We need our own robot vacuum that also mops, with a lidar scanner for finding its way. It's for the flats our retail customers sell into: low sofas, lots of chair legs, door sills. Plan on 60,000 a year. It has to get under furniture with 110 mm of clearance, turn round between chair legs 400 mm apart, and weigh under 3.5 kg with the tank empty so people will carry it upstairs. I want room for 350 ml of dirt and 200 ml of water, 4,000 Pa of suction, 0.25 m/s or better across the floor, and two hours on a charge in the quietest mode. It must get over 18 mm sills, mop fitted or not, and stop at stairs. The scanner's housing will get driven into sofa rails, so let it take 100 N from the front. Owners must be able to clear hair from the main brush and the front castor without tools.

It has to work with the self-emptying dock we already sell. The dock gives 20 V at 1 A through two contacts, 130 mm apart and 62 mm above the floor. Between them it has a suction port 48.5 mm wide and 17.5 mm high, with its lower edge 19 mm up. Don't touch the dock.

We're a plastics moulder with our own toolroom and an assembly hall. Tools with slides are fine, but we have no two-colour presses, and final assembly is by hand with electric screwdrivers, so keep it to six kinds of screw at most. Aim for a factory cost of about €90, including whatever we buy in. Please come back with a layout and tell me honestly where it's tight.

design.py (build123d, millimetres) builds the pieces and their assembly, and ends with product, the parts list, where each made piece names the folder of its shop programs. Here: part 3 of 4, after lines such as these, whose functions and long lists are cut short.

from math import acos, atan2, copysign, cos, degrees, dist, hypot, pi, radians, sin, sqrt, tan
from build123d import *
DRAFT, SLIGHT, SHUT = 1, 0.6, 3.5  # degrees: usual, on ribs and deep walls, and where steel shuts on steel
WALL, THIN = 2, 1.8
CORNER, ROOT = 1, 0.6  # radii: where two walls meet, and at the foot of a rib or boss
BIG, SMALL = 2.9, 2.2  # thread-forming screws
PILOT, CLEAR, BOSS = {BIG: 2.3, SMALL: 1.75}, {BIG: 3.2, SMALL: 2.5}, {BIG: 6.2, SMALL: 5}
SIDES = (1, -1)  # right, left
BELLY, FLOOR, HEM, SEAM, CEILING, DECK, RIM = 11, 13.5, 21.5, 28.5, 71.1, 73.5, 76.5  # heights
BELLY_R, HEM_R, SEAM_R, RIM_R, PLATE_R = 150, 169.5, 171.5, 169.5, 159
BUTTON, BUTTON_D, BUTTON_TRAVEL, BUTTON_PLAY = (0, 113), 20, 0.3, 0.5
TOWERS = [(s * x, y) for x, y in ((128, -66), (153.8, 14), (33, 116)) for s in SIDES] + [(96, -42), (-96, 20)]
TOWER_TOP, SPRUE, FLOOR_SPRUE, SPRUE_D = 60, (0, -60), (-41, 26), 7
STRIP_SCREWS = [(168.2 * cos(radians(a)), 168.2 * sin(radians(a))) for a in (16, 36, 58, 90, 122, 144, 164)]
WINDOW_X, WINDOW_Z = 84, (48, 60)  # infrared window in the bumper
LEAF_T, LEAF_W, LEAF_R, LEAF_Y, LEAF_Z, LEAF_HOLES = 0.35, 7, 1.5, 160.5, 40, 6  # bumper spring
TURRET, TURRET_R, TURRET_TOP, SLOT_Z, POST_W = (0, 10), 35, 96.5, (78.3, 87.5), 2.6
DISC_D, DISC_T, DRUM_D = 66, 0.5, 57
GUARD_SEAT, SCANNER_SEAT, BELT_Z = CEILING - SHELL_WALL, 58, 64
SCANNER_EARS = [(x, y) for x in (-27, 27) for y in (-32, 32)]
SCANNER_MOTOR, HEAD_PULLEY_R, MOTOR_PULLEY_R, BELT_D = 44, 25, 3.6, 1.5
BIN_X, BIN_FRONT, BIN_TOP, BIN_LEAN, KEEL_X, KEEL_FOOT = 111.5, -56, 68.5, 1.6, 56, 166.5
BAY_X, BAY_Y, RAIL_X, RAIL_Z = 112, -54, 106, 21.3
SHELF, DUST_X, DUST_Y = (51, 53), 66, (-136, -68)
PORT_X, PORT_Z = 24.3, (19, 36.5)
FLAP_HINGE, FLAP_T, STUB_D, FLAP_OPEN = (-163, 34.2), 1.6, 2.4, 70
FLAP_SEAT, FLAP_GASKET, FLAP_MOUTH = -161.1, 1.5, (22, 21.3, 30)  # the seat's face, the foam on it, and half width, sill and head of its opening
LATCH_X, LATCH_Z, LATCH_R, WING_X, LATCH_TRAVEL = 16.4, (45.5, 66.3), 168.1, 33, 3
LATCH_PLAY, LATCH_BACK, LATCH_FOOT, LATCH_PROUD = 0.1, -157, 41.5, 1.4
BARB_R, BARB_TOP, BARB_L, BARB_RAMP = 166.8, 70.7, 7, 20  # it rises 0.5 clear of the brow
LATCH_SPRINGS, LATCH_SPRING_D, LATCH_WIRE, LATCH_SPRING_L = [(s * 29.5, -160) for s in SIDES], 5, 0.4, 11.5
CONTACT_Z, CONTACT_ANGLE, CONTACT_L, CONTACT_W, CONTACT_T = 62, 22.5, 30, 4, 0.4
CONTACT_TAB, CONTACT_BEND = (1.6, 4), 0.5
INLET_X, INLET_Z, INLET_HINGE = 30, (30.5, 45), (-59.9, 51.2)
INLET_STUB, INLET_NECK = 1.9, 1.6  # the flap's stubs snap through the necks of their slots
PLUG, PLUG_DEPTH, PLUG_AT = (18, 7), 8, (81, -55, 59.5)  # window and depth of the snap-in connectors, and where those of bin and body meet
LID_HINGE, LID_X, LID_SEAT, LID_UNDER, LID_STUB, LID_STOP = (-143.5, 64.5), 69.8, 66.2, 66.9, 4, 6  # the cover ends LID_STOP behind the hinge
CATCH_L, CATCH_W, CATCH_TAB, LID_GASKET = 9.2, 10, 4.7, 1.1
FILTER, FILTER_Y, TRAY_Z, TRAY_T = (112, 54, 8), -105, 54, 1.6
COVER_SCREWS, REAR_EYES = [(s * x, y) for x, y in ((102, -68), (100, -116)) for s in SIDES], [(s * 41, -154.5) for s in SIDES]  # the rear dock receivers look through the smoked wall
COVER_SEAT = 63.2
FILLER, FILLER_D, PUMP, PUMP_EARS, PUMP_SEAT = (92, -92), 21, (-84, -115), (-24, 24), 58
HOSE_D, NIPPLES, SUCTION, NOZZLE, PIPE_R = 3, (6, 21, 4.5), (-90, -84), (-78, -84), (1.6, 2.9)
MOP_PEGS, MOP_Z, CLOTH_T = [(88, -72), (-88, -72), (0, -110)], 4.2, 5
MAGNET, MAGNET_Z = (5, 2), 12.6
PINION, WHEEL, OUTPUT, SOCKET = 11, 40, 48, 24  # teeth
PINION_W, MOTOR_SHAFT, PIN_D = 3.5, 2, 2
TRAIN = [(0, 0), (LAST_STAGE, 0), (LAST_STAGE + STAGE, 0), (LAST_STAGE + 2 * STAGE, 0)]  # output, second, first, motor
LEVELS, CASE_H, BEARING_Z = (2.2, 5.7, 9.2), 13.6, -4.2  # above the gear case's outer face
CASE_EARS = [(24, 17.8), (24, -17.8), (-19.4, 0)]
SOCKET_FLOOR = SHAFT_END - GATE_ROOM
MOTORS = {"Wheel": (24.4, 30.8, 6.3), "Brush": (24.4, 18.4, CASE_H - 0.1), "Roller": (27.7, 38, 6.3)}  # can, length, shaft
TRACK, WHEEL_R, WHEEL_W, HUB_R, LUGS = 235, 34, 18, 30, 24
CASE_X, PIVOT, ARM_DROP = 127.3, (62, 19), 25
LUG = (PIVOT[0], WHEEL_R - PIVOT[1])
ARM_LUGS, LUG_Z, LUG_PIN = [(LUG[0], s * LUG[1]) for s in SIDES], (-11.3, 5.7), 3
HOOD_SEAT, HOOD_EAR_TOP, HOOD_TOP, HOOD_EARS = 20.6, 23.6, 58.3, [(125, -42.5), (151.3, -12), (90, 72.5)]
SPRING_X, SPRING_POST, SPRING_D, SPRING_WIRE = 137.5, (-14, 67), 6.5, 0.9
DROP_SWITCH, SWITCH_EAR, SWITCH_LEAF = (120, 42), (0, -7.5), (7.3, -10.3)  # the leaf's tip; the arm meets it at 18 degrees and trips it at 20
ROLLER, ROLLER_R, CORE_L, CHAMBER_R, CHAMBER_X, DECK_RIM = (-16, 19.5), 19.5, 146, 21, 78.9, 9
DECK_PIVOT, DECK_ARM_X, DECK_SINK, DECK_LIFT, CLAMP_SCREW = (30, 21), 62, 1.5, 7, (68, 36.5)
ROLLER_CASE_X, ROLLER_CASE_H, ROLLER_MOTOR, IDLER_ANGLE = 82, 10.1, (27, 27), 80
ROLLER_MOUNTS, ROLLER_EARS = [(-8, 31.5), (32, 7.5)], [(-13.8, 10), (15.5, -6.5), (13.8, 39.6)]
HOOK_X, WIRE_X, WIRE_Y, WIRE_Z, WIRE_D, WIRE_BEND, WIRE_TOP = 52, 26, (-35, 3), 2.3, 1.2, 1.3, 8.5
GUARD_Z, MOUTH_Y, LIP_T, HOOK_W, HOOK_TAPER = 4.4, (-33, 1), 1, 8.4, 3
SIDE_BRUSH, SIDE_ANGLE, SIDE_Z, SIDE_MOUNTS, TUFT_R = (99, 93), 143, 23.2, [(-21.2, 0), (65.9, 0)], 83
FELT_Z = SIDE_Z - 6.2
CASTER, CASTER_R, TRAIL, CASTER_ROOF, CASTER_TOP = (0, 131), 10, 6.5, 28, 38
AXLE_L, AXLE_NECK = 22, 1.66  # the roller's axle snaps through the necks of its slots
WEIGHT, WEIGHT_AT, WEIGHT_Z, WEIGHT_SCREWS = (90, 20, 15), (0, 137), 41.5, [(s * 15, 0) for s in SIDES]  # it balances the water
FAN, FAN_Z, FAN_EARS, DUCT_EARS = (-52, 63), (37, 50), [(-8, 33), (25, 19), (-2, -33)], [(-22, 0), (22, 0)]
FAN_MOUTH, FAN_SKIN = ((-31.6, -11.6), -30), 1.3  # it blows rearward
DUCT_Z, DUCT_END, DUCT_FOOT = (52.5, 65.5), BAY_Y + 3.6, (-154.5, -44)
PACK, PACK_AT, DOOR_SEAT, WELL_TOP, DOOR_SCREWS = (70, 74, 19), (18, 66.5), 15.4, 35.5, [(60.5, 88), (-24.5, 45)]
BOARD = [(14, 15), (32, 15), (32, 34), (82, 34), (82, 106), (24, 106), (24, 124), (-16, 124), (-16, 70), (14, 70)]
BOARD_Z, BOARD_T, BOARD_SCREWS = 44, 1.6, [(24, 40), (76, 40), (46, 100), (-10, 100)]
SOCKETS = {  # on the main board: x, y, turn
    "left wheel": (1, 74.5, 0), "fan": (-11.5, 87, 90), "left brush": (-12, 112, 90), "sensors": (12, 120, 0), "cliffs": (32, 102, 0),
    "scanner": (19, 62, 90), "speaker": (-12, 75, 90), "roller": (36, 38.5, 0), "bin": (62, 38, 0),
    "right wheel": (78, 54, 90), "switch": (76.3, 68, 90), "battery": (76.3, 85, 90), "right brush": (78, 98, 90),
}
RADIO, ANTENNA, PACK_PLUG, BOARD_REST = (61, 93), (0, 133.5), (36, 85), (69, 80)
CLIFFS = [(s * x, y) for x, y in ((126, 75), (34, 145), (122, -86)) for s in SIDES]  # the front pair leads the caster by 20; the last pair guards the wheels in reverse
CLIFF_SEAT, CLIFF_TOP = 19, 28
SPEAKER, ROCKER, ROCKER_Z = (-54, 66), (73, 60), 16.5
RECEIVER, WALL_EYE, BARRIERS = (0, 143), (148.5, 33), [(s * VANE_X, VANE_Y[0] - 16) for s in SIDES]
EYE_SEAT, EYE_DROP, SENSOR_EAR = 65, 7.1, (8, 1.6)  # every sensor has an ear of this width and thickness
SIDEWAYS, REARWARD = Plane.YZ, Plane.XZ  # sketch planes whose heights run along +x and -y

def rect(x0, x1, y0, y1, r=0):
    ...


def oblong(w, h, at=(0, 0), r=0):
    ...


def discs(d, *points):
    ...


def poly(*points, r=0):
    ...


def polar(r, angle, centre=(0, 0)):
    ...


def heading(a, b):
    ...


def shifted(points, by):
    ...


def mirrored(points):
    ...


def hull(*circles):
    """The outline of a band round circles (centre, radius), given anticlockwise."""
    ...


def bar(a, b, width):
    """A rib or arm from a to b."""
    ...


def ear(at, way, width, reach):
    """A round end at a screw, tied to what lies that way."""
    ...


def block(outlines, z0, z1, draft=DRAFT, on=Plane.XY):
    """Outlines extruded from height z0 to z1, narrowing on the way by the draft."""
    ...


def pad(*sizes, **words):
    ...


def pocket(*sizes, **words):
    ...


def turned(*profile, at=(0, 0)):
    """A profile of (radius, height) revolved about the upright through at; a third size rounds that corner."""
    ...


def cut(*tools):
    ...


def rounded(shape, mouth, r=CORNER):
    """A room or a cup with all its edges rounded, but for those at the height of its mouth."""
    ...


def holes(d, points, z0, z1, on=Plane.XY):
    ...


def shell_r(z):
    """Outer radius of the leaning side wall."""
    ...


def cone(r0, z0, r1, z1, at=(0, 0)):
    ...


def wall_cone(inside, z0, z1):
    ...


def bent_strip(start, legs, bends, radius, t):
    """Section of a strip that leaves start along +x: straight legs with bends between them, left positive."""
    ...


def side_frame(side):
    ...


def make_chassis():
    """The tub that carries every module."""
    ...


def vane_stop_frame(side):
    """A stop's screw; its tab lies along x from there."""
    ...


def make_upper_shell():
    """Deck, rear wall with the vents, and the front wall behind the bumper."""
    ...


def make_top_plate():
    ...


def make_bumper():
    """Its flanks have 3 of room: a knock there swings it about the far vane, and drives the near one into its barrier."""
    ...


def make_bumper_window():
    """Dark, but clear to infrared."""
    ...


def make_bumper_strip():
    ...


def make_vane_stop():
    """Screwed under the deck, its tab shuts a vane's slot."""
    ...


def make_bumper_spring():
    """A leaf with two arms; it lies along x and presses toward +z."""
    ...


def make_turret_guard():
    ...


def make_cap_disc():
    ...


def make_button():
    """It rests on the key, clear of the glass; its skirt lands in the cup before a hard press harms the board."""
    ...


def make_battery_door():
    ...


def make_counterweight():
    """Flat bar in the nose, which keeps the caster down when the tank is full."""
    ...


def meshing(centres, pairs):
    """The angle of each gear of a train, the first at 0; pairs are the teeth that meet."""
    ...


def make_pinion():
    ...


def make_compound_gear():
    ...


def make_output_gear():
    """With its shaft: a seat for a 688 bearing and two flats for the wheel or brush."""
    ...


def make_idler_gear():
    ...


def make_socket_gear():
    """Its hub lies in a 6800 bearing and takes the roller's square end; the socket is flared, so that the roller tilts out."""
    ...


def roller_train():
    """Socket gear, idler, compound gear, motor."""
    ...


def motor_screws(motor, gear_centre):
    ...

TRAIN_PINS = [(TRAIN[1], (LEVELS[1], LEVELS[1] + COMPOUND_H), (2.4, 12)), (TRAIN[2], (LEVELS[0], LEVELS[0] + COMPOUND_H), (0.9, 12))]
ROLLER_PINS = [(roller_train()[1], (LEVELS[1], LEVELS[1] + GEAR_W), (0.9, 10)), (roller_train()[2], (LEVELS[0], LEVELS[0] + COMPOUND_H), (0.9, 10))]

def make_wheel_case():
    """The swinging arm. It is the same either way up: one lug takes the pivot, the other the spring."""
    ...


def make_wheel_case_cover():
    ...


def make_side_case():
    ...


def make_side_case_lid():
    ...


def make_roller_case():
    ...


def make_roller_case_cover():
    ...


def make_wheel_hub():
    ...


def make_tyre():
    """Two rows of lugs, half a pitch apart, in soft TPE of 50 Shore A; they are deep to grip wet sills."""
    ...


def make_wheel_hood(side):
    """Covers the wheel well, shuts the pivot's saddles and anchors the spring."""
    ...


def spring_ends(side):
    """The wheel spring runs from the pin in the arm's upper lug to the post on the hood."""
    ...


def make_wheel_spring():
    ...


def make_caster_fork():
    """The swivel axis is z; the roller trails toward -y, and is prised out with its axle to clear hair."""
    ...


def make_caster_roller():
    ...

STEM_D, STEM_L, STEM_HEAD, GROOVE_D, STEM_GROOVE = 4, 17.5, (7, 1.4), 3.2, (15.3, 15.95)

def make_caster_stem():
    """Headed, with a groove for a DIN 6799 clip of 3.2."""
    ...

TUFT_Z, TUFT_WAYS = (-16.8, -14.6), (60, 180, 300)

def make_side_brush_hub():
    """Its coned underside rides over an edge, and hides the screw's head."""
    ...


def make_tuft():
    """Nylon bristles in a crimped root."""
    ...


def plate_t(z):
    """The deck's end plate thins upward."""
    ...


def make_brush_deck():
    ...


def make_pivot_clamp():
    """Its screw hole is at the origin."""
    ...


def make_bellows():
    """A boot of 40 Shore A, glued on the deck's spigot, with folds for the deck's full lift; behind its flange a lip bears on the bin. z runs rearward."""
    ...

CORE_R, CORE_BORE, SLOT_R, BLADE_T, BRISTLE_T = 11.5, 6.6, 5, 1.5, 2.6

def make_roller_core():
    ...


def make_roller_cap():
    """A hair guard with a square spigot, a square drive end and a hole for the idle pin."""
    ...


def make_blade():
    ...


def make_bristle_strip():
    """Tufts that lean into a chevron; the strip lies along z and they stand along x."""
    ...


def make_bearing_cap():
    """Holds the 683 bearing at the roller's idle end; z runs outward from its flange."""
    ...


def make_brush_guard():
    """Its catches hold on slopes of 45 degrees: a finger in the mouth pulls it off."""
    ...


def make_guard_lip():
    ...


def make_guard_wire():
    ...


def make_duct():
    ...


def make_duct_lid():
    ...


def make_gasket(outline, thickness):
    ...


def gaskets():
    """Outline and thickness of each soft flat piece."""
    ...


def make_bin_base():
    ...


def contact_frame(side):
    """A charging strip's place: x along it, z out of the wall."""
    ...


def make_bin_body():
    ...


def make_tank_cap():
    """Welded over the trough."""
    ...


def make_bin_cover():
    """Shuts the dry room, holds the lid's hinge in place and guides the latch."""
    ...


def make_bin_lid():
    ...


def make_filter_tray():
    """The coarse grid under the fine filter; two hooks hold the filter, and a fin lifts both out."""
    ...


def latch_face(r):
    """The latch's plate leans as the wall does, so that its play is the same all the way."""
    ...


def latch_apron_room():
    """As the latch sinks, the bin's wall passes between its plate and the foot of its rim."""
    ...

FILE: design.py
def make_latch():
    """A finger pocket with a rim in the bin's window, wings over the springs and a barb on top."""
    (low, top), x = LATCH_Z, LATCH_X
    rim_low, tail = low + LATCH_TRAVEL, LATCH_FOOT - 0.5
    back = block(poly((-175, 30), (LATCH_BACK + (top - 30) * tan(radians(SLIGHT)), 30), (LATCH_BACK, top), (-175, top)), -x - 1, x + 1, 0, SIDEWAYS)
    with BuildPart() as p:
        shape = poly((-x, tail), (x, tail), (x, 45), (x + 2.8, 45), (x + 2.8, 56.3), (WING_X, 56.3), (WING_X, top), (-WING_X, top), (-WING_X, 56.3), (-x - 2.8, 56.3), (-x - 2.8, 45), (-x, 45))
        add(block(shape, 160, 170, 0, REARWARD) & (latch_face(LATCH_R) - latch_face(LATCH_R - THIN)))
        add((block(rect(-x, x, low + 0.2, top, 1.8), 166, 173, DRAFT, REARWARD) & wall_cone(-LATCH_PROUD, 40, 70)) - latch_face(LATCH_R - 0.9) - latch_apron_room())
        # The pocket's back and two feet slide on the cover's ribs
        slides = [rect(-x, x, rim_low, top - 3.1)] + [rect(s * 11.8, s * 13.8, LATCH_FOOT, rim_low + 1) for s in SIDES]
        add([b & back & latch_face(LATCH_R - 0.5) for b in block(slides, 168, 155, SLIGHT, REARWARD)])
        cut(REARWARD.location * rounded(block(rect(1.4 - x, x - 1.4, rim_low + 1.5, top - 4.6, 1), 173, 158.6), 173, ROOT))
        cut(block(rect(1.4 - x, x - 1.4, top - 3.5, top - 1.2), 173, 165, DRAFT, REARWARD) - latch_face(LATCH_R))
        cut(block(rect(1.4 - x, x - 1.4, low + 1.4, rim_low + 0.2), 173, 165, DRAFT, REARWARD) - wall_cone(0.3 - LATCH_PROUD, 40, 70))
        pad(poly((-1.8, top - 1.5), (1.8, top - 1.5), (0, top - 3)), 167.5, 168.7, 0, REARWARD)
        seats = [rect(s * (WING_X - 7), s * WING_X, LATCH_SPRING_L + SHELF[1], top) for s in SIDES]
        add([b & latch_face(LATCH_R - 0.5) for b in block(seats, 166, 157, SLIGHT, REARWARD)])
        nose = BARB_TOP - (BARB_L - 0.8) * tan(radians(BARB_RAMP))
        barb = [(-1, top - 3.6), (2.4, top - 3.6), (2.4, top + 0.5), (BARB_L, top + 0.6), (BARB_L, nose), (0.8, BARB_TOP), (-1, BARB_TOP)]
        add(block(poly(*shifted(barb, (-BARB_R, 0))), -7, 7, 0, SIDEWAYS) & cone(BARB_R, 30, BARB_R, 80))
    return p.part


def make_latch_spring():
    with BuildPart() as p:
        pad(discs(LATCH_SPRING_D) - discs(LATCH_SPRING_D - 2 * LATCH_WIRE), 0, LATCH_SPRING_L, 0)
    return p.part


FLAP_COIL = (18.1, 23.6, 1.55)  # from x, to x, mean radius


def make_emptying_flap():
    (y, z), half = FLAP_HINGE, PORT_X - 0.5
    with BuildPart() as p:
        plate = rect(-half, half, PORT_Z[0] + 0.5, z - 2.4, 2) + oblong(2 * FLAP_COIL[0] - 0.8, 5, (0, z - 2.5))
        pad(plate, -y - FLAP_T / 2, -y + FLAP_T / 2, 0, REARWARD)
        frame = lambda inside: rect(2.6 + inside - half, half - 2.6 - inside, PORT_Z[0] + 1.8 + inside, z - 2.4 - inside, 2.4 - inside)
        pad(frame(0) - frame(1.1), -y + FLAP_T / 2, -y + FLAP_T / 2 + 1.2, 0, REARWARD)
        pad(discs(STUB_D, FLAP_HINGE), -PORT_X - 2, PORT_X + 2, 0, SIDEWAYS)
    return p.part


FLAP_WIRE, FLAP_LEGS = 0.45, (4.1, 6.2)


def make_flap_spring():
    """A torsion spring about the x axis: one leg under the channel's roof, one on the flap."""
    x0, x1, r = FLAP_COIL
    w = FLAP_WIRE
    with BuildPart() as p:
        pad(discs(2 * r + w) - discs(2 * r - w), x0, x1, 0, SIDEWAYS)
        for x, root, way, length in flap_spring_legs():
            add(Solid.make_cylinder(w / 2 - 0.005, length, Plane((x, *polar(r, root)), z_dir=(0, *polar(1, way)))))
    return p.part


def flap_spring_legs():
    """(x, angle of the root, direction, length), seen along x."""
    x0, x1, r = FLAP_COIL
    return [(x0 + FLAP_WIRE / 2, 220, 130, FLAP_LEGS[0]), (x1 - FLAP_WIRE / 2, 185, 275, FLAP_LEGS[1])]


def make_inlet_flap():
    """Falls shut when the fan stops."""
    y, z = INLET_HINGE
    with BuildPart() as p:
        pad(rect(-32, 32, INLET_Z[0] + 0.3, z), -y - 0.8, -y + 0.3, 0, REARWARD)
        pad(discs(INLET_STUB, INLET_HINGE), -35.5, 35.5, 0, SIDEWAYS)
    return p.part


def contact_path():
    """Half the strip: its arc in degrees, and the bend that leaves its tab square to the chord."""
    arc = degrees((CONTACT_L / 2 - CONTACT_BEND - CONTACT_T / 2) / shell_r(CONTACT_Z))
    return arc, 90 - arc


def contact_outline():
    """The face: a strip with round ends that run into the tabs."""
    return oblong(CONTACT_L - 1, CONTACT_W, r=CONTACT_W / 2 - 0.05) + oblong(CONTACT_L + 20, CONTACT_TAB[0])


def make_charging_strip():
    arc, bend = contact_path()
    with BuildPart() as p:
        pad(bent_strip((0, CONTACT_T / 2), (0, 0, CONTACT_TAB[1]), ((-arc, shell_r(CONTACT_Z)), -bend), CONTACT_BEND, CONTACT_T), -CONTACT_W / 2, CONTACT_W / 2, 0, REARWARD)
        mirror(about=Plane.YZ)
        add(block(contact_outline(), -10, 2, 0), mode=Mode.INTERSECT)
    return p.part


def make_fill_plug():
    top = COVER_SEAT + 1.3
    with BuildPart() as p:
        add(turned((5.4, top - 6), (6.6, top - 6), (7.25, top - 5), (7.25, top), (9.5, top), (9.5, top + 1.6), (0, top + 1.6), (0, top), (5.4, top)))
        pad(oblong(12, 1.8), top + 1.6, BIN_TOP - 0.1, 0)
        holes(0.8, [(0, 3)], top, top + 1.6)  # lets air in as the pump draws water
    return p.part


def mop_outline(grow=0):
    """A segment that lies under the bin."""
    return discs(2 * (BELLY_R - 2 + grow), (0, 27)) & rect(-98 - grow, 98 + grow, -180, BIN_FRONT - 4 + grow)


def make_mop_holder():
    """A gutter leads the drip to the middle, and from there by equal ways to both halves of the cloth."""
    floor, (x0, y0), outlets = MOP_Z + THIN, NOZZLE, [(s * 43, -76) for s in SIDES]
    gutter = lambda r: rect(x0 - r, r, y0 - r, y0 + r) + rect(-r, r, y0, outlets[0][1]) + oblong(dist(*outlets) + 2 * r, 2 * r, (0, outlets[0][1]))
    with BuildPart() as p:
        pad(mop_outline(), MOP_Z, BELLY)
        cut(rounded(block(mop_outline(-1.7), BELLY, floor), BELLY))
        pad([rect(x - 0.6, x + 0.6, 27 - sqrt(147.2**2 - x * x), BIN_FRONT - 5) for x in (-52, -16, 16, 52)], floor, BELLY - 2, 0)
        pad(gutter(2.8), floor, BELLY - 2, 0)
        pocket(gutter(1.6), floor, BELLY, 0)
        holes(2.5, outlets, MOP_Z, floor)
        add([turned((0, MOP_Z + 1), (3.95, MOP_Z + 1), (3.85, MAGNET_Z - 0.3), (3.55, MAGNET_Z), (0, MAGNET_Z), at=at) for at in MOP_PEGS])
        cut(*[cone(2.3, MOP_Z, 2.2, MAGNET_Z - MAGNET[1] - 1.6, at) for at in MOP_PEGS])
        holes(MAGNET[0] + 0.1, MOP_PEGS, MAGNET_Z - MAGNET[1], MAGNET_Z)
    return p.part


def make_main_board():
    with BuildPart() as p:
        pad(poly(*BOARD, r=2), 0, BOARD_T, 0)
        holes(3.2, BOARD_SCREWS, 0, BOARD_T)
    return p.part


def make_tapping_screw(d, length):
    head, high = 1.9 * d, 0.83 * d
    with BuildPart() as p:
        add(turned((0, -length), (0.1 * d, -length), (d / 2, 0.8 * d - length), (d / 2, 0), (head / 2, 0), (head / 2, 0.48 * d), (0.33 * head, high), (0, high)))
        pocket(oblong(d, 0.25 * d) + oblong(0.25 * d, d), high, high / 2, 0)
    return p.part

def make_motor_screw():
    with BuildPart() as p:
        add(turned((0, -5), (0.95, -5), (1.25, -4.7), (1.25, 0), (2.5, 0), (2.5, 0.9), (1.45, 2.1), (0, 2.1)))
        pocket(oblong(2.4, 0.6) + oblong(0.6, 2.4), 2.1, 1, 0)
    return p.part


def make_pin(d, length, knurl=None):
    """knurl: from and to of the straight knurl that holds it in plastic."""
    with BuildPart() as p:
        pad(discs(d), 0, length, 0)
        chamfer(p.edges().filter_by(GeomType.CIRCLE), 0.1 * d)
        if knurl:
            pad(poly(*[polar(d / 2 + 0.08 * (-1) ** k, 15 * k + 5) for k in range(24)]), *knurl, 0)
    return p.part


def make_ring(bore, outside, width):
    with BuildPart() as p:
        pad(discs(outside) - discs(bore), 0, width, 0)
    return p.part


def make_clip():
    with BuildPart() as p:
        pad(discs(7) - discs(3.2) - rect(0, 4, -1.35, 1.35), 0, 0.6, 0)
    return p.part


def make_motor(d, length, encoder=False):
    """Can, magnets and end cap; the front face is z = 0 and the tapped holes lie on y."""
    r = d / 2
    with BuildPart() as p:
        add(turned((1.03, 1.5), (3.05, 1.5), (3.05, 0), (r - 0.6, 0), (r, -0.6), (r, -length), (1.03, -length), (1.03, 2.5 - length), (r - 3.6, 2.5 - length), (r - 3.6, -4.2), (1.03, -4.2)))
        holes(2.5, motor_screws((0, 0), (1, 0)), 0, -3.8)
        pad([oblong(2.4, 0.6, (0, s * (r - 3))) for s in SIDES], -length, -length - 2.5, 0)
        if encoder:
            pad(discs(d - 1) - discs(5), -length - 1.2, -length - 2.4, 0)
            pad(oblong(4, 11, (r - 3.2, 0)), -length - 2.4, -length - 6, 0)
    return p.part


def make_rotor(d, length, shaft, encoder=False):
    with BuildPart() as p:
        pad(discs(MOTOR_SHAFT), 0, -length - (3 if encoder else -0.2), 0)
        pad(discs(MOTOR_SHAFT + 0.012), 0, shaft, 0)
        pad(discs(d - 8), -4.6, 2.9 - length, 0)
        if encoder:
            pad(discs(12), -length - 3, -length - 5.5, 0)
    return p.part


def make_fan():
    """Scroll, stator and driver board of the bought blower."""
    low, high = FAN_Z
    (x0, x1), y = FAN_MOUTH
    spiral = lambda grow: discs(58.4 + 2 * grow, (-2.4, 0)) + rect(x0 - grow, x1 + grow, y + 2 * min(grow, 0), 0)
    with BuildPart() as p:
        pad([ear(at, heading(at, (0, 0)), 7, 11) for at in FAN_EARS], low, low + WALL, 0)
        pad(spiral(0), low, high, 0)
        pad(discs(5.4, *DUCT_EARS), high, DUCT_Z[0], 0)
        add(turned((0, low), (14, low), (14, low - 11), (17, low - 11), (17, low - 12.6), (0, low - 12.6)))
        pad(oblong(10, 4, (0, -12)), low - 12.6, low - 15, 0)
        pocket(spiral(-FAN_SKIN), low + FAN_SKIN, high - 2 * FAN_SKIN, 0)
        holes(25, [(0, 0)], high - 3, high)
        holes(23, [(0, 0)], low - 9.5, low + 1.3)
        holes(3.06, [(0, 0)], low - 12, low - 9)
        holes(CLEAR[BIG], FAN_EARS, low, low + WALL)
        holes(PILOT[SMALL], DUCT_EARS, high - 2.5, DUCT_Z[0])
    return p.part


def make_impeller():
    low, high = FAN_Z
    with BuildPart() as p:
        add(turned((0, low - 12), (1.5, low - 12), (1.5, low - 9), (11, low - 9), (11, low + 1.8), (24, low + 1.8), (24, low + 2.8), (5, low + 2.8), (0, low + 7)))
        pad([bar(polar(11, a), polar(23.5, a - 42), 0.9) for a in range(0, 360, 40)], low + 2.8, high - 4, 0)
        pad(discs(48) - discs(23), high - 4, high - 3, 0)
    return p.part


def make_scanner_base():
    with BuildPart() as p:
        pad([ear(at, heading(at, (0, 0)), 7, 14) for at in SCANNER_EARS], SCANNER_SEAT - WALL, SCANNER_SEAT, 0)
        pad(hull(((0, 0), 32), ((0, SCANNER_MOTOR), 14)), SCANNER_SEAT - 3, SCANNER_SEAT + 2.5, 0)
        pad(discs(25), SCANNER_SEAT + 2.5, BELT_Z + 5, 0)  # bearing and power coil
        pad(oblong(12, 5, (0, 24)), SCANNER_SEAT - 3, SCANNER_SEAT - 7, 0)
        holes(CLEAR[SMALL], SCANNER_EARS, SCANNER_SEAT - WALL, SCANNER_SEAT)
        holes(6.3, [(0, SCANNER_MOTOR)], SCANNER_SEAT - 3, SCANNER_SEAT + 2.5)
        pad(discs(24.4, (0, SCANNER_MOTOR)), SCANNER_SEAT - 3, SCANNER_SEAT - 15.3, 0)  # motor
        holes(2.06, [(0, SCANNER_MOTOR)], SCANNER_SEAT - 3, SCANNER_SEAT - 13)
    return p.part


def pulley(r, bottom, top):
    """Profile points of a pulley with a groove for the round belt, from its foot upward."""
    w = BELT_D / 2 + 0.1
    return (r + 1, bottom), (r + 1, BELT_Z - w), (r, BELT_Z - w), (r, BELT_Z + w), (r + 1, BELT_Z + w), (r + 1, top)


def make_scanner_head():
    """The drum with its pulley, laser and lens."""
    r, foot, top = DRUM_D / 2, SCANNER_SEAT + 3, TURRET_TOP - 4
    beam = sum(SLOT_Z) / 2
    with BuildPart() as p:
        add(turned((12.55, foot), *pulley(HEAD_PULLEY_R, foot, BELT_Z + 2.5), (r, BELT_Z + 2.5), (r, top - 1), (r - 1, top), (0, top), (0, BELT_Z + 5.1), (12.55, BELT_Z + 5.1)))
        cut(turned((0, BELT_Z + 9), (r - 1.5, BELT_Z + 9), (r - 1.5, top - 1.5), (0, top - 1.5)) - block(rect(-18, 18, 2, 30), BELT_Z, beam + 5.5, 0))
        pocket(discs(8, (-10, beam)) + discs(6, (11, beam)), -22, -30, 0, REARWARD)
    return p.part


def make_scanner_pulley():
    with BuildPart() as p:
        add(turned((0, SCANNER_SEAT - 13), (1, SCANNER_SEAT - 13), (1, BELT_Z - 2), *pulley(MOTOR_PULLEY_R, BELT_Z - 2, BELT_Z + 2), (0, BELT_Z + 2)))
    return p.part


def make_belt():
    band = lambda grow: hull(((0, 0), HEAD_PULLEY_R + grow), ((0, SCANNER_MOTOR), MOTOR_PULLEY_R + grow))
    with BuildPart() as p:
        pad(band(BELT_D) - band(0), -BELT_D / 2, BELT_D / 2, 0)
        fillet([e for e in p.edges() if e.bounding_box().size.Z < 0.01], 0.5)
    return p.part


def make_battery():
    """Four 18650 cells of 18.3 x 65.2 side by side in a sleeve, with their protection board at one end and three flush pads on top."""
    w, h, t = PACK
    with BuildPart() as p:
        pad(oblong(h, t, (0, t / 2), t / 2 - 0.3), -w / 2, w / 2, 0, SIDEWAYS)
    return p.part


def make_cliff_sensor():
    face = CLIFF_SEAT - 4.2
    with BuildPart() as p:
        pad(oblong(11, 5), face, CLIFF_SEAT, 0)
        pad(oblong(13, 6.6), CLIFF_SEAT, CLIFF_TOP - 3, 0)
        pad(oblong(7, 3.5), CLIFF_TOP - 3, CLIFF_TOP, 0)
        holes(3, [(s * 2.7, 0) for s in SIDES], face, face + 1)
    return p.part


def make_drop_switch():
    """A lever microswitch on end; its flange lies on z = 0 and its plunger points along y."""
    with BuildPart() as p:
        pad(oblong(5.8, 6.4), -9.8, 3, 0)
        pad(ear(SWITCH_EAR, 90, 5.8, 6), 0, 1.6, 0)
        pad(rect(-1.3, 1.3, 3.2, 4), -3.6, -2.4, 0)
        holes(CLEAR[SMALL], [SWITCH_EAR], 0, 1.6)
    return p.part


def make_drop_lever():
    """The switch's leaf, at rest. The arm's upper lug presses it only in the last 8 of the wheel's 28 of drop."""
    (y, z), t = SWITCH_LEAF, 0.15
    back = [(3.2, 2), (3.2, 0.5), (y - t, z + 1), (y - t, z - 1)]
    with BuildPart() as p:
        pad(poly(*back, *shifted(back[::-1], (t, 0))), -1.8, 1.8, 0, SIDEWAYS)
    return p.part


def make_light_barrier():
    """Its ear is at the origin, under z = 0. The slot is 5 wide and opens toward +y; the vane cuts the beam after 1.5."""
    w, t = SENSOR_EAR
    with BuildPart() as p:
        pad(rect(-w / 2, w / 2, -3, 8), 0, -t, 0)
        pad(rect(-6.5, 6.5, 7, 16.5) - rect(-2.5, 2.5, 11.5, 17), -3.5, 3, 0)
        holes(CLEAR[SMALL], [(0, 0)], 0, -t)
    return p.part


def make_dock_receiver():
    """A small board with three infrared receivers; the shell's other sensors plug into it."""
    z, (w, t) = sum(WINDOW_Z) / 2 - EYE_SEAT, SENSOR_EAR
    with BuildPart() as p:
        pad(rect(-w / 2, w / 2, -3, 7), 0, -t, 0)
        pad(rect(-18, 18, 6, 7.6), 0, z - 6, 0)
        pad(discs(5, *[(x, z) for x in (-11, 0, 11)]), -7.6, -12, 0, REARWARD)
        holes(CLEAR[SMALL], [(0, 0)], 0, -t)
    return p.part


def make_infrared_eye():
    """It looks along +x."""
    w, t = SENSOR_EAR
    with BuildPart() as p:
        pad(rect(-3, 4, -w / 2, w / 2), 0, -t, 0)
        pad(rect(3.2, 6, -4.5, 4.5), 0, -EYE_DROP - 3, 0)
        pad(discs(3, (-2.3, -EYE_DROP), (2.3, -EYE_DROP)), 6, 7, 0, SIDEWAYS)
        holes(CLEAR[SMALL], [(0, 0)], 0, -t)
    return p.part


def make_rocker():
    with BuildPart() as p:
        pad(oblong(21, 15), 0, 2, 0)
        pad(oblong(19, 12.7), 0, -11, 0)
        pad([oblong(0.8, 4.8, (s * 3.5, 0)) for s in SIDES], -11, -17.1, 0)
        pad(poly((-8.3, 2), (8.3, 2), (8.3, 5.1), (-8.3, 3.1)), -5, 5, 0, REARWARD)
    return p.part


def make_speaker():
    with BuildPart() as p:
        add(turned((12.5, 0), (14, 0), (14, 2.6), (8, 3.6), (8, 5.5), (0, 5.5), (0, 1.8), (12.5, 0.8)))
    return p.part


def make_antenna():
    with BuildPart() as p:
        pad(oblong(36, 9, r=1), 0, -0.8, 0)
    return p.part


def make_key_switch():
    with BuildPart() as p:
        pad(oblong(6, 6), 0, 3.5, 0)
        holes(3.6, [(0, 0)], 1.5, 3.5)
    return p.part


def make_key_plunger():
    with BuildPart() as p:
        pad(discs(3.5), 1.5 + BUTTON_TRAVEL, 5, 0)
    return p.part


def make_connector(poles, flange, pins, rows=1):
    """It snaps into a wall's window from its mating side, so that its flange, on z = 0, takes the push of the contacts.
    The spring pins have a stroke of 2.5, and are drawn as they sit: pressed in by 1.5."""
    (w, h), x, barb = PLUG, PLUG[0] / 2 - 0.1, -WALL - 0.1
    arm = [(x - 1.3, -PLUG_DEPTH), (x, -PLUG_DEPTH), (x, barb - 2), (x + 0.5, barb), (x, barb), (x, -0.4), (x - 0.6, -0.4), (x - 0.6, 1 - PLUG_DEPTH), (x - 1.3, 1 - PLUG_DEPTH)]
    contacts = [(16 / poles * (k - (poles - 1) / 2), 4 * (row - (rows - 1) / 2)) for k in range(poles) for row in range(rows)]
    with BuildPart() as p:
        pad(oblong(w + 2.4, h + 2), 0, flange, 0)
        pad(oblong(2 * x - 2.4, h - 0.2), 0, -PLUG_DEPTH, 0)
        pad([poly(*[(s * u, v) for u, v in arm]) for s in SIDES], -2, 2, 0, REARWARD)
        if pins:
            pad(discs(1.5, *contacts), flange, flange + 0.6, 0)
        else:
            holes(3, contacts, flange - 0.6, flange)
    return p.part


def make_magnet():
    with BuildPart() as p:
        pad(discs(MAGNET[0]), 0, MAGNET[1], 0)
    return p.part


def make_pump():
    """Peristaltic head and gear motor; its ears lie on z = 0."""
    with BuildPart() as p:
        pad(hull(((0, PUMP_EARS[0]), 3.2), ((0, PUMP_EARS[1]), 3.2)), 0, 1.6, 0)
        pad(oblong(12, 26, (0, 7), 2), -3.5, 6.5, 0)
        pad(discs(20, (0, -10)), -4.5, 7.5, 0)
        pad(discs(2, *[(s * NIPPLES[0], NIPPLES[2]) for s in SIDES]), 15, NIPPLES[1], 0, REARWARD)
        holes(CLEAR[SMALL], [(0, y) for y in PUMP_EARS], 0, 1.6)
    return p.part


def make_filter():
    """Pleated paper in a frame."""
    w, h, t = FILTER
    with BuildPart() as p:
        pad(oblong(w, h) - oblong(w - 6, h - 4), 0, t, 0)
        folds = [(3 - w / 2 + (w - 6) * k / 40, 1 + (t - 2.4) * (k % 2)) for k in range(41)]
        pad(poly(*folds, *[(x, z + 0.8) for x, z in folds[::-1]]), 2 - h / 2, h / 2 - 2, 0, REARWARD)
    return p.part


# Where the copies stand. A piece with several copies has them listed by use.
def frame(origin, x, z):
    return Plane(origin, x_dir=x, z_dir=z).location


def on(parent, points, z, flip=False):
    """Places at points of a frame; flipped, a screw goes in upward."""
    return [parent * Pos(*p, z) * Rot(180 * flip, 0, 0) for p in points]


HAND = {"right": 1, "left": -1}
WHEELS, BRUSHES = [f"{hand} wheel" for hand in HAND], [f"{hand} brush" for hand in HAND]
WORLD, BACK = Location(), REARWARD.location
CASES = {
    **{f"{hand} wheel": frame((s * CASE_X, 0, WHEEL_R), (0, 1, 0), (s, 0, 0)) for hand, s in HAND.items()},
    **{f"{hand} brush": side_frame(s) for hand, s in HAND.items()},
    "roller": frame((ROLLER_CASE_X, *ROLLER), (0, 1, 0), (1, 0, 0)),
}
CENTRES = {drive: roller_train() if drive == "roller" else TRAIN for drive in CASES}
MESHES = {drive: [(SOCKET, WHEEL) if drive == "roller" else (OUTPUT, PINION), (WHEEL, PINION), (WHEEL, PINION)] for drive in CASES}
LEAF = frame((0, LEAF_Y, LEAF_Z), (1, 0, 0), (0, 1, 0))


def axle(drive, k, z):
    """The place of gear k of a drive, turned into mesh."""
    turn = meshing(CENTRES[drive], MESHES[drive])[k]
    return CASES[drive] * Pos(*CENTRES[drive][k], z) * Rot(0, 0, turn)


def motor_place(drive):
    train = CENTRES[drive]
    if drive in BRUSHES:
        return on(CASES[drive], [train[3]], CASE_H + THIN, flip=True)
    return [CASES[drive] * Pos(*train[3]) * Rot(0, 0, heading(train[2], train[3]))]


DROP_SWITCHES = {f"{hand} wheel": Pos(s * DROP_SWITCH[0], DROP_SWITCH[1], HOOD_TOP) for hand, s in HAND.items()}
PUMP_PLACE = Pos(*PUMP, PUMP_SEAT) * Rot(0, 0, 180)
CORE = frame((0, *ROLLER), (0, 1, 0), (1, 0, 0))
IDLE_END = frame((1.85 - CHAMBER_X, *ROLLER), (0, 1, 0), (-1, 0, 0))

PLACES = {
    "Wheel case": {d: [CASES[d]] for d in WHEELS},
    "Wheel case cover": {d: [CASES[d]] for d in WHEELS},
    "Wheel hub": {d: [CASES[d]] for d in WHEELS},
    "Tyre": {d: [CASES[d]] for d in WHEELS},
    "Wheel motor": {d: motor_place(d) for d in WHEELS},
    "Wheel rotor": {d: motor_place(d) for d in WHEELS},
    "Pivot pin": {d: on(CASES[d], [(LUG[0], -s * LUG[1])], 85.8 - CASE_X) for d, s in zip(WHEELS, SIDES)},
    "Spring pin": {d: on(CASES[d], [(LUG[0], s * LUG[1])], SPRING_X + 4.5 - CASE_X - 20) for d, s in zip(WHEELS, SIDES)},
    "Wheel spring": {d: [Plane(a, z_dir=Vector(b) - Vector(a)).location] for d, (a, b) in zip(WHEELS, map(spring_ends, SIDES))},
    "Drop switch": {d: [DROP_SWITCHES[d]] for d in WHEELS},
    "Drop lever": {d: [DROP_SWITCHES[d]] for d in WHEELS},
    "Side case": {d: [CASES[d]] for d in BRUSHES},
    "Side case lid": {d: [CASES[d]] for d in BRUSHES},
    "Brush motor": {d: motor_place(d) for d in BRUSHES},
    "Brush rotor": {d: motor_place(d) for d in BRUSHES},
    "Side brush hub": {d: [CASES[d]] for d in BRUSHES},
    "Tuft": {d: [CASES[d] * Rot(0, 0, a) for a in TUFT_WAYS] for d in BRUSHES},
    "Felt seal": {d: [Pos(s * SIDE_BRUSH[0], SIDE_BRUSH[1], FELT_Z)] for d, s in zip(BRUSHES, SIDES)},
    "Pinion": {d: [axle(d, 3, 2 + PINION_W) * Rot(180, 0, 0) if d in BRUSHES else axle(d, 3, 2)] for d in CASES},
    "Compound gear": {**{f"{d} first": [axle(d, 2, LEVELS[0])] for d in CASES}, **{f"{d} second": [axle(d, 1, LEVELS[1])] for d in WHEELS + BRUSHES}},
    "Output gear": {d: [CASES[d]] for d in WHEELS + BRUSHES},
    "Gear pin": {d: [CASES[d] * Pos(*at, start) for at, _, (start, _) in TRAIN_PINS] for d in WHEELS + BRUSHES},
    "Short gear pin": {"roller": [CASES["roller"] * Pos(*at, start) for at, _, (start, _) in ROLLER_PINS]},
    "Output bearing": {d: on(CASES[d], [(0, 0)], BEARING_Z) for d in WHEELS + BRUSHES},
    "Output bearing race": {d: on(CASES[d], [(0, 0)], BEARING_Z) for d in WHEELS + BRUSHES},
    "Motor screw": {d: on(CASES[d], motor_screws(*CENTRES[d][:1:-1]), *((CASE_H, True) if d in BRUSHES else (THIN,))) for d in CASES},
    "Roller cap": {"roller": [CORE * Rot(a, 0, 0) * Pos(0, 0, CORE_L / 2) for a in (0, 180)]},
    "Blade": {"roller": [CORE * Rot(0, 0, a) * frame((0, -BLADE_T / 2, 0), (0, 0, 1), (0, 1, 0)) for a in (0, 180)]},
    "Bristle strip": {"roller": [CORE * Rot(0, 0, a) for a in (90, 270)]},
    "Guard wire": {"guard": [Pos(s * WIRE_X) for s in SIDES]},
    "Pivot clamp": {"deck": on(WORLD, mirrored([CLAMP_SCREW]), DECK_PIVOT[1] + 2.1)},
    "Cliff sensor": {"floor": on(WORLD, CLIFFS, 0)},
    "Light barrier": {"bumper": on(WORLD, BARRIERS, EYE_SEAT)},
    "Vane stop": {"bumper": [vane_stop_frame(s) for s in SIDES]},
    "Infrared eye": {"shell": on(WORLD, [WALL_EYE], EYE_SEAT), "bin": [Pos(*at, COVER_SEAT) * Rot(0, 0, -90) for at in REAR_EYES]},
    "Charging strip": {"bin": [contact_frame(s) for s in SIDES]},
    "Latch spring": {"latch": on(WORLD, LATCH_SPRINGS, SHELF[1])},
    "Magnet": {"bin": on(WORLD, MOP_PEGS, MAGNET_Z), "mop": on(WORLD, MOP_PEGS, MAGNET_Z - MAGNET[1])},
    "Screw": {
        **{f"{d} hub": on(CASES[d], [(0, 0)], SOCKET_FLOOR - WALL, True) for d in WHEELS + BRUSHES},
        **{f"{d} mount": on(WORLD, [(s * x, y) for x, y in HOOD_EARS], HOOD_EAR_TOP) for d, s in zip(WHEELS, SIDES)},
        "shell": on(WORLD, TOWERS, TOWER_TOP - WALL, True),
        "fan": on(WORLD, shifted(FAN_EARS, FAN), FAN_Z[0] + WALL),
        "duct": on(WORLD, [DUCT_FOOT], DUCT_Z[0] + WALL),
        "board": on(WORLD, BOARD_SCREWS, BOARD_Z + BOARD_T),
        "clamps": on(WORLD, mirrored([CLAMP_SCREW]), DECK_PIVOT[1] + 2.1 + WALL),
        "door": on(WORLD, DOOR_SCREWS, DOOR_SEAT - THIN, True),
        **{f"{d} mount": on(CASES[d], SIDE_MOUNTS, THIN) for d in BRUSHES},
    },
    "Small screw": {
        **{d: on(CASES[d], CASE_EARS if d in WHEELS else CASE_EARS[:2], CASE_H + THIN) for d in WHEELS + BRUSHES},
        **{f"{d} switch": on(DROP_SWITCHES[d], [SWITCH_EAR], 1.6) for d in WHEELS},
        "roller": on(CASES["roller"], ROLLER_EARS, ROLLER_CASE_H + THIN),
        "roller mount": [place for at in ROLLER_MOUNTS for place in on(CASES["roller"], [at], -plate_t(ROLLER[1] + at[1] - 2), True)],
        "duct": on(WORLD, shifted(DUCT_EARS, FAN), DUCT_Z[0] + WALL),
        "scanner": on(Pos(*TURRET), SCANNER_EARS, SCANNER_SEAT - WALL, True),
        "stops": [vane_stop_frame(s) * Pos(0, 0, -WALL) * Rot(180, 0, 0) for s in SIDES],
        "sensors": on(WORLD, [RECEIVER, *BARRIERS, WALL_EYE], EYE_SEAT - SENSOR_EAR[1], True),
        "pump": on(Pos(*PUMP), [(0, y) for y in PUMP_EARS], PUMP_SEAT + 1.6),
        "cover": on(WORLD, COVER_SCREWS, COVER_SEAT + THIN),
        "leaf": on(LEAF, [(s * LEAF_HOLES, 0) for s in SIDES], LEAF_T),
    },
    "Strip screw": {"bumper": on(WORLD, STRIP_SCREWS, HEM + WALL, True), "cover": on(WORLD, REAR_EYES, COVER_SEAT + THIN)},
    "Long screw": {"weight": on(Pos(*WEIGHT_AT), WEIGHT_SCREWS, WEIGHT_Z + WEIGHT[2])},
}


def copies(name, piece):
    return [place * piece for places in PLACES[name].values() for place in places]


def of(name, *uses):
    """The names of a piece's copies in these uses, or of all."""
    numbered = enumerate((use for use, places in PLACES[name].items() for _ in places), 1)
    return [f"{name}-{k}" for k, use in numbered if use in uses or not uses]


def one(name, use):
    return of(name, use)[0]


def point(place):
    return [round(v, 3) for v in place.position]


if __name__ == "__main__":
    soft = {name: make_gasket(*sizes) for name, sizes in gaskets().items()}
    assembly = Compound(children=[
        WORLD * make_chassis(),  # Chassis-1
        WORLD * make_upper_shell(),  # Upper shell-1
        Pos(0, 0, DECK) * soft["tape"],  # Foam tape-1
        WORLD * make_top_plate(),  # Top plate-1
        WORLD * make_bumper(),  # Bumper-1
        WORLD * make_bumper_window(),  # Bumper window-1
        WORLD * make_bumper_strip(),  # Bumper strip-1
        *copies("Vane stop", make_vane_stop()),  # Vane stop
        LEAF * make_bumper_spring(),  # Bumper spring-1
        Pos(*TURRET) * make_turret_guard(),  # Turret guard-1
        Pos(*TURRET, TURRET_TOP - DISC_T) * make_cap_disc(),  # Cap disc-1
        Pos(*BUTTON) * make_button(),  # Button-1
        WORLD * make_battery_door(),  # Battery door-1
        Pos(*PACK_AT, BELLY + THIN) * soft["pack"],  # Pack pad-1
        Pos(*PACK_AT, WELL_TOP - WALL - PACK[2]) * make_battery(),  # Battery-1
        Pos(*PACK_PLUG, WELL_TOP) * Rot(180, 0, 0) * make_connector(3, 1.4, pins=True),  # Pack connector-1
        Pos(*WEIGHT_AT, WEIGHT_Z) * make_counterweight(),  # Counterweight-1
        Pos(0, 0, BOARD_Z) * make_main_board(),  # Main board-1
        Pos(*BUTTON, BOARD_Z + BOARD_T) * make_key_switch(),  # Key switch-1
        Pos(*BUTTON, BOARD_Z + BOARD_T) * make_key_plunger(),  # Key plunger-1
        Pos(*ROCKER, ROCKER_Z) * Rot(180, 0, 90) * make_rocker(),  # Power switch-1
        Pos(*SPEAKER, FLOOR) * make_speaker(),  # Speaker-1
        Pos(*RECEIVER, EYE_SEAT) * make_dock_receiver(),  # Dock receiver-1
        Pos(*ANTENNA, CEILING) * make_antenna(),  # Antenna-1
        *copies("Cliff sensor", make_cliff_sensor()),  # Cliff sensor
        *copies("Light barrier", make_light_barrier()),  # Light barrier
        *copies("Infrared eye", make_infrared_eye()),  # Infrared eye
        frame(PLUG_AT, (1, 0, 0), (0, -1, 0)) * Pos(0, 0, -1.4) * make_connector(4, 1.4, pins=True, rows=2),  # Bay connector-1
        Pos(*TURRET) * make_scanner_base(),  # Scanner base-1
        Pos(*TURRET) * make_scanner_head(),  # Scanner head-1
        Pos(TURRET[0], TURRET[1] + SCANNER_MOTOR) * make_scanner_pulley(),  # Scanner pulley-1
        Pos(*TURRET, BELT_Z) * make_belt(),  # Scanner belt-1
        WORLD * make_wheel_hood(1),  # Right wheel hood-1
        WORLD * make_wheel_hood(-1),  # Left wheel hood-1
        *copies("Wheel case", make_wheel_case()),  # Wheel case
        *copies("Wheel case cover", make_wheel_case_cover()),  # Wheel case cover
        *copies("Wheel hub", make_wheel_hub()),  # Wheel hub
        *copies("Tyre", make_tyre()),  # Tyre
        *copies("Wheel motor", make_motor(*MOTORS["Wheel"][:2], encoder=True)),  # Wheel motor
        *copies("Wheel rotor", make_rotor(*MOTORS["Wheel"], encoder=True)),  # Wheel rotor
        *copies("Pivot pin", make_pin(LUG_PIN, 60, (43, 47))),  # Pivot pin
        *copies("Spring pin", make_pin(LUG_PIN, 20, (6, 10))),  # Spring pin
        *copies("Wheel spring", make_wheel_spring()),  # Wheel spring
        *copies("Drop switch", make_drop_switch()),  # Drop switch
        *copies("Drop lever", make_drop_lever()),  # Drop lever
        *copies("Side case", make_side_case()),  # Side case
        *copies("Side case lid", make_side_case_lid()),  # Side case lid
        *copies("Brush motor", make_motor(*MOTORS["Brush"][:2])),  # Brush motor
        *copies("Brush rotor", make_rotor(*MOTORS["Brush"])),  # Brush rotor
        *copies("Side brush hub", make_side_brush_hub()),  # Side brush hub
        *copies("Tuft", make_tuft()),  # Tuft
        *copies("Felt seal", soft["felt"]),  # Felt seal
        *copies("Pinion", make_pinion()),  # Pinion
        *copies("Compound gear", make_compound_gear()),  # Compound gear
        *copies("Output gear", make_output_gear()),  # Output gear
        *copies("Gear pin", make_pin(PIN_D, 12)),  # Gear pin
        *copies("Short gear pin", make_pin(PIN_D, 10)),  # Short gear pin
        *copies("Output bearing", make_ring(10.7, 16, 5)),  # Output bearing
        *copies("Output bearing race", make_ring(8, 10.6, 5)),  # Output bearing race
        Pos(*CASTER) * make_caster_fork(),  # Caster fork-1
        Pos(*CASTER, CASTER_ROOF - 3 - WALL) * make_caster_stem(),  # Caster stem-1
        Pos(*CASTER, CASTER_ROOF - 3 - WALL + STEM_GROOVE[0] + 0.02) * make_clip(),  # Caster clip-1
        frame((0, CASTER[1] - TRAIL, CASTER_R), (0, 1, 0), (1, 0, 0)) * make_caster_roller(),  # Caster roller-1
        frame((-AXLE_L / 2, CASTER[1] - TRAIL, CASTER_R), (0, 1, 0), (1, 0, 0)) * make_pin(PIN_D, AXLE_L),  # Caster axle-1
        WORLD * make_brush_deck(),  # Brush deck-1
        *copies("Pivot clamp", make_pivot_clamp()),  # Pivot clamp
        BACK * make_bellows(),  # Bellows-1
        CASES["roller"] * make_roller_case(),  # Roller case-1
        CASES["roller"] * make_roller_case_cover(),  # Roller case cover-1
        motor_place("roller")[0] * make_motor(*MOTORS["Roller"][:2]),  # Roller motor-1
        motor_place("roller")[0] * make_rotor(*MOTORS["Roller"]),  # Roller rotor-1
        axle("roller", 1, LEVELS[1]) * make_idler_gear(),  # Idler gear-1
        CASES["roller"] * make_socket_gear(),  # Socket gear-1
        CASES["roller"] * Pos(0, 0, BEARING_Z) * make_ring(13, 19, 5),  # Socket bearing-1
        CASES["roller"] * Pos(0, 0, BEARING_Z) * make_ring(10, 12.9, 5),  # Socket bearing race-1
        CORE * make_roller_core(),  # Roller core-1
        *copies("Roller cap", make_roller_cap()),  # Roller cap
        *copies("Blade", make_blade()),  # Blade
        *copies("Bristle strip", make_bristle_strip()),  # Bristle strip
        IDLE_END * make_bearing_cap(),  # Bearing cap-1
        IDLE_END * Pos(0, 0, 7) * make_ring(4.4, 7, 3),  # Idle bearing-1
        IDLE_END * Pos(0, 0, 7) * make_ring(3, 4.3, 3),  # Idle bearing race-1
        IDLE_END * Pos(0, 0, -6) * make_pin(3, 16, (7, 11)),  # Idle pin-1
        WORLD * make_brush_guard(),  # Brush guard-1
        Pos(0, MOUTH_Y[0] + LIP_T) * BACK * make_guard_lip(),  # Guard lip-1
        *copies("Guard wire", make_guard_wire()),  # Guard wire
        Pos(*FAN) * make_fan(),  # Fan-1
        Pos(*FAN) * make_impeller(),  # Impeller-1
        Pos(*FAN, FAN_Z[1] - 0.5) * soft["fan"],  # Fan gasket-1
        Pos(0, FAN[1] + FAN_MOUTH[1]) * BACK * soft["mouth"],  # Mouth gasket-1
        Pos(0, BAY_Y + 4.35) * BACK * soft["vent"],  # Vent gasket-1
        Pos(0, BAY_Y + 0.4) * BACK * soft["exhaust"],  # Exhaust foam-1
        WORLD * make_duct(),  # Duct-1
        WORLD * make_duct_lid(),  # Duct lid-1
        Pos(0, BAY_Y + 0.4) * BACK * soft["outlet"],  # Outlet gasket-1
        Pos(0, BAY_Y + 4.3) * BACK * soft["duct"],  # Duct gasket-1
        WORLD * make_bin_base(),  # Bin base-1
        WORLD * make_bin_body(),  # Bin body-1
        WORLD * make_tank_cap(),  # Tank cap-1
        WORLD * make_bin_cover(),  # Bin cover-1
        Pos(*FILLER, BIN_TOP - THIN) * Rot(180, 0, 0) * soft["filler"],  # Filler gasket-1
        WORLD * make_bin_lid(),  # Bin lid-1
        Pos(0, 0, LID_UNDER - LID_GASKET) * soft["lid"],  # Lid gasket-1
        WORLD * make_filter_tray(),  # Filter tray-1
        Pos(0, 0, SHELF[1]) * soft["tray"],  # Tray gasket-1
        Pos(0, FILTER_Y, TRAY_Z + TRAY_T) * make_filter(),  # Filter-1
        WORLD * make_latch(),  # Latch-1
        *copies("Latch spring", make_latch_spring()),  # Latch spring
        WORLD * make_emptying_flap(),  # Emptying flap-1
        Pos(0, FLAP_HINGE[0] + FLAP_T / 2 + FLAP_GASKET) * BACK * soft["flap"],  # Flap gasket-1

        Pos(0, *FLAP_HINGE) * make_flap_spring(),  # Flap spring-1
        WORLD * make_inlet_flap(),  # Inlet flap-1
        *copies("Charging strip", make_charging_strip()),  # Charging strip
        frame(PLUG_AT, (1, 0, 0), (0, 1, 0)) * Pos(0, 0, -1.3) * make_connector(4, 1.3, pins=False, rows=2),  # Bin connector-1
        Pos(*FILLER) * make_fill_plug(),  # Fill plug-1
        PUMP_PLACE * make_pump(),  # Pump-1
        WORLD * make_mop_holder(),  # Mop holder-1
        WORLD * soft["cloth"],  # Mop cloth-1
        *copies("Magnet", make_magnet()),  # Magnet
        *copies("Motor screw", make_motor_screw()),  # Motor screw
        *copies("Screw", make_tapping_screw(BIG, 9.5)),  # Screw
        *copies("Small screw", make_tapping_screw(SMALL, 6.5)),  # Small screw
        *copies("Strip screw", make_tapping_screw(SMALL, 9.5)),  # Strip screw
        *copies("Long screw", make_tapping_screw(BIG, 22)),  # Long screw
    ])

    BLACK, GLOSS, SMOKE, WHITE, ORANGE = "#1f1f20 plastic", "#0e0e0f gloss plastic", "#38372e smoked translucent plastic", "white plastic", "#c8501a plastic"
    UP, DOWN, RIGHT, LEFT, AHEAD, BEHIND = [0, 0, 1], [0, 0, -1], [1, 0, 0], [-1, 0, 0], [0, 1, 0], [0, -1, 0]

    def made(material, finish, *names, **words):
        return {name: {"folder": name.lower().replace(" ", "_"), "material": material, "finish": finish, **words} for name in names}

    def unit(bought, material, finish, **grams):
        return {name.replace("_", " "): {"bought": bought, "material": material, "finish": finish, "grams": g} for name, g in grams.items()}

    def motor(kind, bought, can, rotor):
        tapped = [{"male": False, "d": 2.5, "pitch": 0.45, "from": [x, y, 0], "to": [x, y, -3.8]} for x, y in motor_screws((0, 0), (1, 0))]
        return {
            f"{kind} motor": {"bought": bought, "material": "steel", "finish": "zinc steel", "grams": can, "threads": tapped},
            f"{kind} rotor": {"bought": bought, "material": "steel", "finish": "copper", "grams": rotor},
        }

    def put(names, way=None, travel=25, **words):
        return {"put": [names] if isinstance(names, str) else names, **({"from": way, "travel": travel} if way else {}), **words}

    def group(name, steps, way=None, travel=25, **words):
        return [{"group": name, "steps": steps}, put(f"@{name}", way, travel, **words)]

    def outward(drive, sense=1):
        return [round(sense * v, 6) for v in Plane(CASES[drive]).z_dir]

    # The copies of each geared drive, from the output to the motor
    ROLLER_DRIVE = {"case": "Roller case-1", "lid": "Roller case cover-1", "motor": "Roller motor-1", "rotor": "Roller rotor-1", "pins": of("Short gear pin"),
                    "rings": ["Socket bearing-1", "Socket bearing race-1"], "gears": ["Socket gear-1", "Idler gear-1", one("Compound gear", "roller first"), one("Pinion", "roller")]}
    DRIVES = {
        d: {"case": one(case, d), "lid": one(lid, d), "motor": one(f"{kind} motor", d), "rotor": one(f"{kind} rotor", d), "pins": of("Gear pin", d),
            "rings": [one("Output bearing", d), one("Output bearing race", d)],
            "gears": [one("Output gear", d), one("Compound gear", f"{d} second"), one("Compound gear", f"{d} first"), one("Pinion", d)]}
        for drives, kind, case, lid in ((WHEELS, "Wheel", "Wheel case", "Wheel case cover"), (BRUSHES, "Brush", "Side case", "Side case lid")) for d in drives
    } | {"roller": ROLLER_DRIVE}
    CARRIER = {**{f"{hand} wheel": f"{hand} arm" for hand in HAND}, **{d: "body" for d in BRUSHES}, "roller": "brush deck"}
    HOODS = dict(zip(WHEELS, ("Right wheel hood-1", "Left wheel hood-1")))

    def shafts(drive):
        return [drive, f"{drive} second gear", f"{drive} first gear", f"{drive} rotor"]

    def case_parts(drive):
        d = DRIVES[drive]
        return [d["case"], d["lid"], d["motor"], d["rings"][0], *d["pins"], *of("Motor screw", drive), *of("Small screw", drive)]

    def gearbox_steps(drive):
        d, top, under = DRIVES[drive], outward(drive), outward(drive, -1)
        out, second, first, pinion = d["gears"]
        gears = [put(d["pins"], top), put(d["rings"], top), put(first, top), put(second, top), put(out, top, 35)]
        if drive in BRUSHES:
            lid = [put(d["lid"]), put([d["motor"], d["rotor"]], top), put(of("Motor screw", drive), under), put(pinion, under)]
            return [put(d["case"]), *gears, *group(f"{drive} motor", lid, top, 25), put(of("Small screw", drive), top)]
        fitting = [put([d["motor"], d["rotor"]], under), put(of("Motor screw", drive), top), put(pinion, top)]
        return [put(d["case"]), *fitting, *gears, put(d["lid"], top), put(of("Small screw", drive), top)]

    def wheel_steps(d):
        top, under = outward(d), outward(d, -1)
        arm = [*gearbox_steps(d), *group(f"{d} rim", [put(of("Wheel hub", d)), put(of("Tyre", d), under)], under, 25), put(of("Screw", f"{d} hub"), under), put(of("Pivot pin", d), under, 55), put(of("Spring pin", d), top)]
        return [*group(d, arm, UP, 80), put(HOODS[d], UP, 60), put(of("Screw", f"{d} mount"), UP, 60), put(of("Drop switch", d) + of("Drop lever", d), UP), put(of("Small screw", f"{d} switch"), UP), put(of("Wheel spring", d), UP, 30)]

    def side_brush_steps(d):
        brush = [put(of("Side brush hub", d)), put(of("Tuft", d), DOWN)]
        return [*group(f"{d} head", brush, DOWN, 25), put(of("Screw", f"{d} hub"), DOWN)]

    def lead(d, colour, leaves, *stations, arrives=DOWN, start="body", rest="body"):
        """A cable through stations, the first on the body named by start. Three more numbers set its direction there."""
        spots = [Vector(*at[:3]) for at in stations]
        ways = [Vector(*leaves), *[(b - a).normalized() + (c - b).normalized() for a, b, c in zip(spots, spots[1:], spots[2:])], Vector(*arrives)]
        ways = [Vector(*at[3:]) if at[3:] else way for at, way in zip(stations, ways)]
        short = lambda v: [round(c, 3) for c in v]
        return {"d": d, "finish": colour if " " in colour else f"{colour} plastic",
                "through": [[rest if k else start, short(at), short(way.normalized())] for k, (at, way) in enumerate(zip(spots, ways))]}

    def pair(d, socket, pins, apart, leaves, *stations, **words):
        """Two leads side by side, to one socket. pins: the colour of each, and its place along the socket."""
        beside = lambda at, s: (*(Vector(*at[:3]) + Vector(*apart).normalized() * s * 0.55 * d), *at[3:])
        return [lead(d, colour, leaves, *[beside(at, s) for at in stations], plug(socket, along), **words) for s, (colour, along) in zip(SIDES, pins.items())]

    def bin_lead(d, colour, leaves, pole, *stations):
        return lead(d, colour, leaves, *stations, BIN_PLUG[pole], arrives=AHEAD, start="bin", rest="bin")

    def plug(name, along=0):
        """The top of a plug on the main board, so far along its row of pins."""
        x, y, turn = SOCKETS[name]
        return (*polar(along, turn, (x, y)), BOARD_Z + BOARD_T + {"cliffs": 4.2, "sensors": 4.2, "battery": 9, "switch": 9}.get(name, 6))

    def terminals(drive, kind):
        can, length, _ = MOTORS[kind]
        return sorted((point(motor_place(drive)[0] * Pos(0, s * (can / 2 - 3), -length - 2.5)) for s in SIDES), key=lambda at: at[1])

    def raised(stations, by, side=1):
        return [(side * x, y, z + by) for x, y, z in stations]

    # Runs that several leads share
    OVER_FAN = [(-83, 73, 64), (-62, 88, 60), (-30, 85, 63), (-8, 77, 62)]
    OVER_HOOD = [(130, 60, 65), (96, 77, 65), (72, 102, 67)]
    TO_RECEIVER = [(52, 122, 67.5), (30, 139, 64)]
    FROM_REAR = [(147, -70, 55), (154, -53, 67.5, *AHEAD), (153.5, -36, 65), (143.5, -8, 61.5, *AHEAD), (143.5, 28, 61.5, *AHEAD), (128, 58, 60.5), (112, 80, 57.5)]
    BEHIND_FILTER = [(-28, -144, 56.6), (30, -144, 56.6), (50, -145.5, 56.6), (67, -150, 56.6), (77, -145.5, 56.6), (78, -125, 57), (74.5, -92, 57), (78, -76, 58)]
    FROM_PUMP = [(-77, -145.5, 56.5), (-67, -150, 55.6), (-50, -145.5, 55.4), *raised(BEHIND_FILTER, -1.2)]
    BIN_PLUG = [(PLUG_AT[0] + 4 * k - 6, PLUG_AT[1] - 1.3 - PLUG_DEPTH, PLUG_AT[2]) for k in range(4)]
    TABS = [point(contact_frame(s) * Pos(CONTACT_L / 2 - 0.2, 0, -4.9)) for s in SIDES]
    CABLES = [
        *pair(1.8, "battery", {"red": -4, "black": 4}, BEHIND, RIGHT, (PACK_PLUG[0] + PLUG[0] / 2 - 0.1, PACK_PLUG[1], WELL_TOP + 6.3), (60, 85, 41), (82, 85, 41), (92.5, 85, 53, *UP), (84.5, 85, 62.5, *LEFT)),
        *[lead(1.6, "red", UP, (ROCKER[0], ROCKER[1] + s * 3.5, ROCKER_Z + 17.1), (77, 66.5 + s * 3, 39.5), (88, 75 + s, 42), (92, 75 + s, 53), (83, 71 + s, 61.5), plug("switch", s * 2)) for s in SIDES],
        *pair(1.4, "right wheel", {"orange": -4.5, "white": 1}, BEHIND, UP, (92.3, 57.3, WHEEL_R + 5.5), (92.5, 60, 49), (94, 58, 57, *UP), (86, 56, 64.5), start="right arm"),
        *pair(1.4, "left wheel", {"orange": -4.5, "white": 1}, (-1, 1, 0), UP, (-92.3, 57.3, WHEEL_R + 5.5), (-92.5, 55, 49), (-92.5, 59, 58), *OVER_FAN, start="left arm"),
        lead(1.2, "white", (-1, 0.3, 1), (*DROP_SWITCH, HOOD_TOP + 3), (104, 48, 66.5), (84, 58.5, 66.5), plug("right wheel", 5)),
        lead(1.2, "white", (1, 0.5, 1), (-DROP_SWITCH[0], DROP_SWITCH[1], HOOD_TOP + 3), (-104, 52, 66), *raised(OVER_FAN, 2.2), plug("left wheel", 5)),
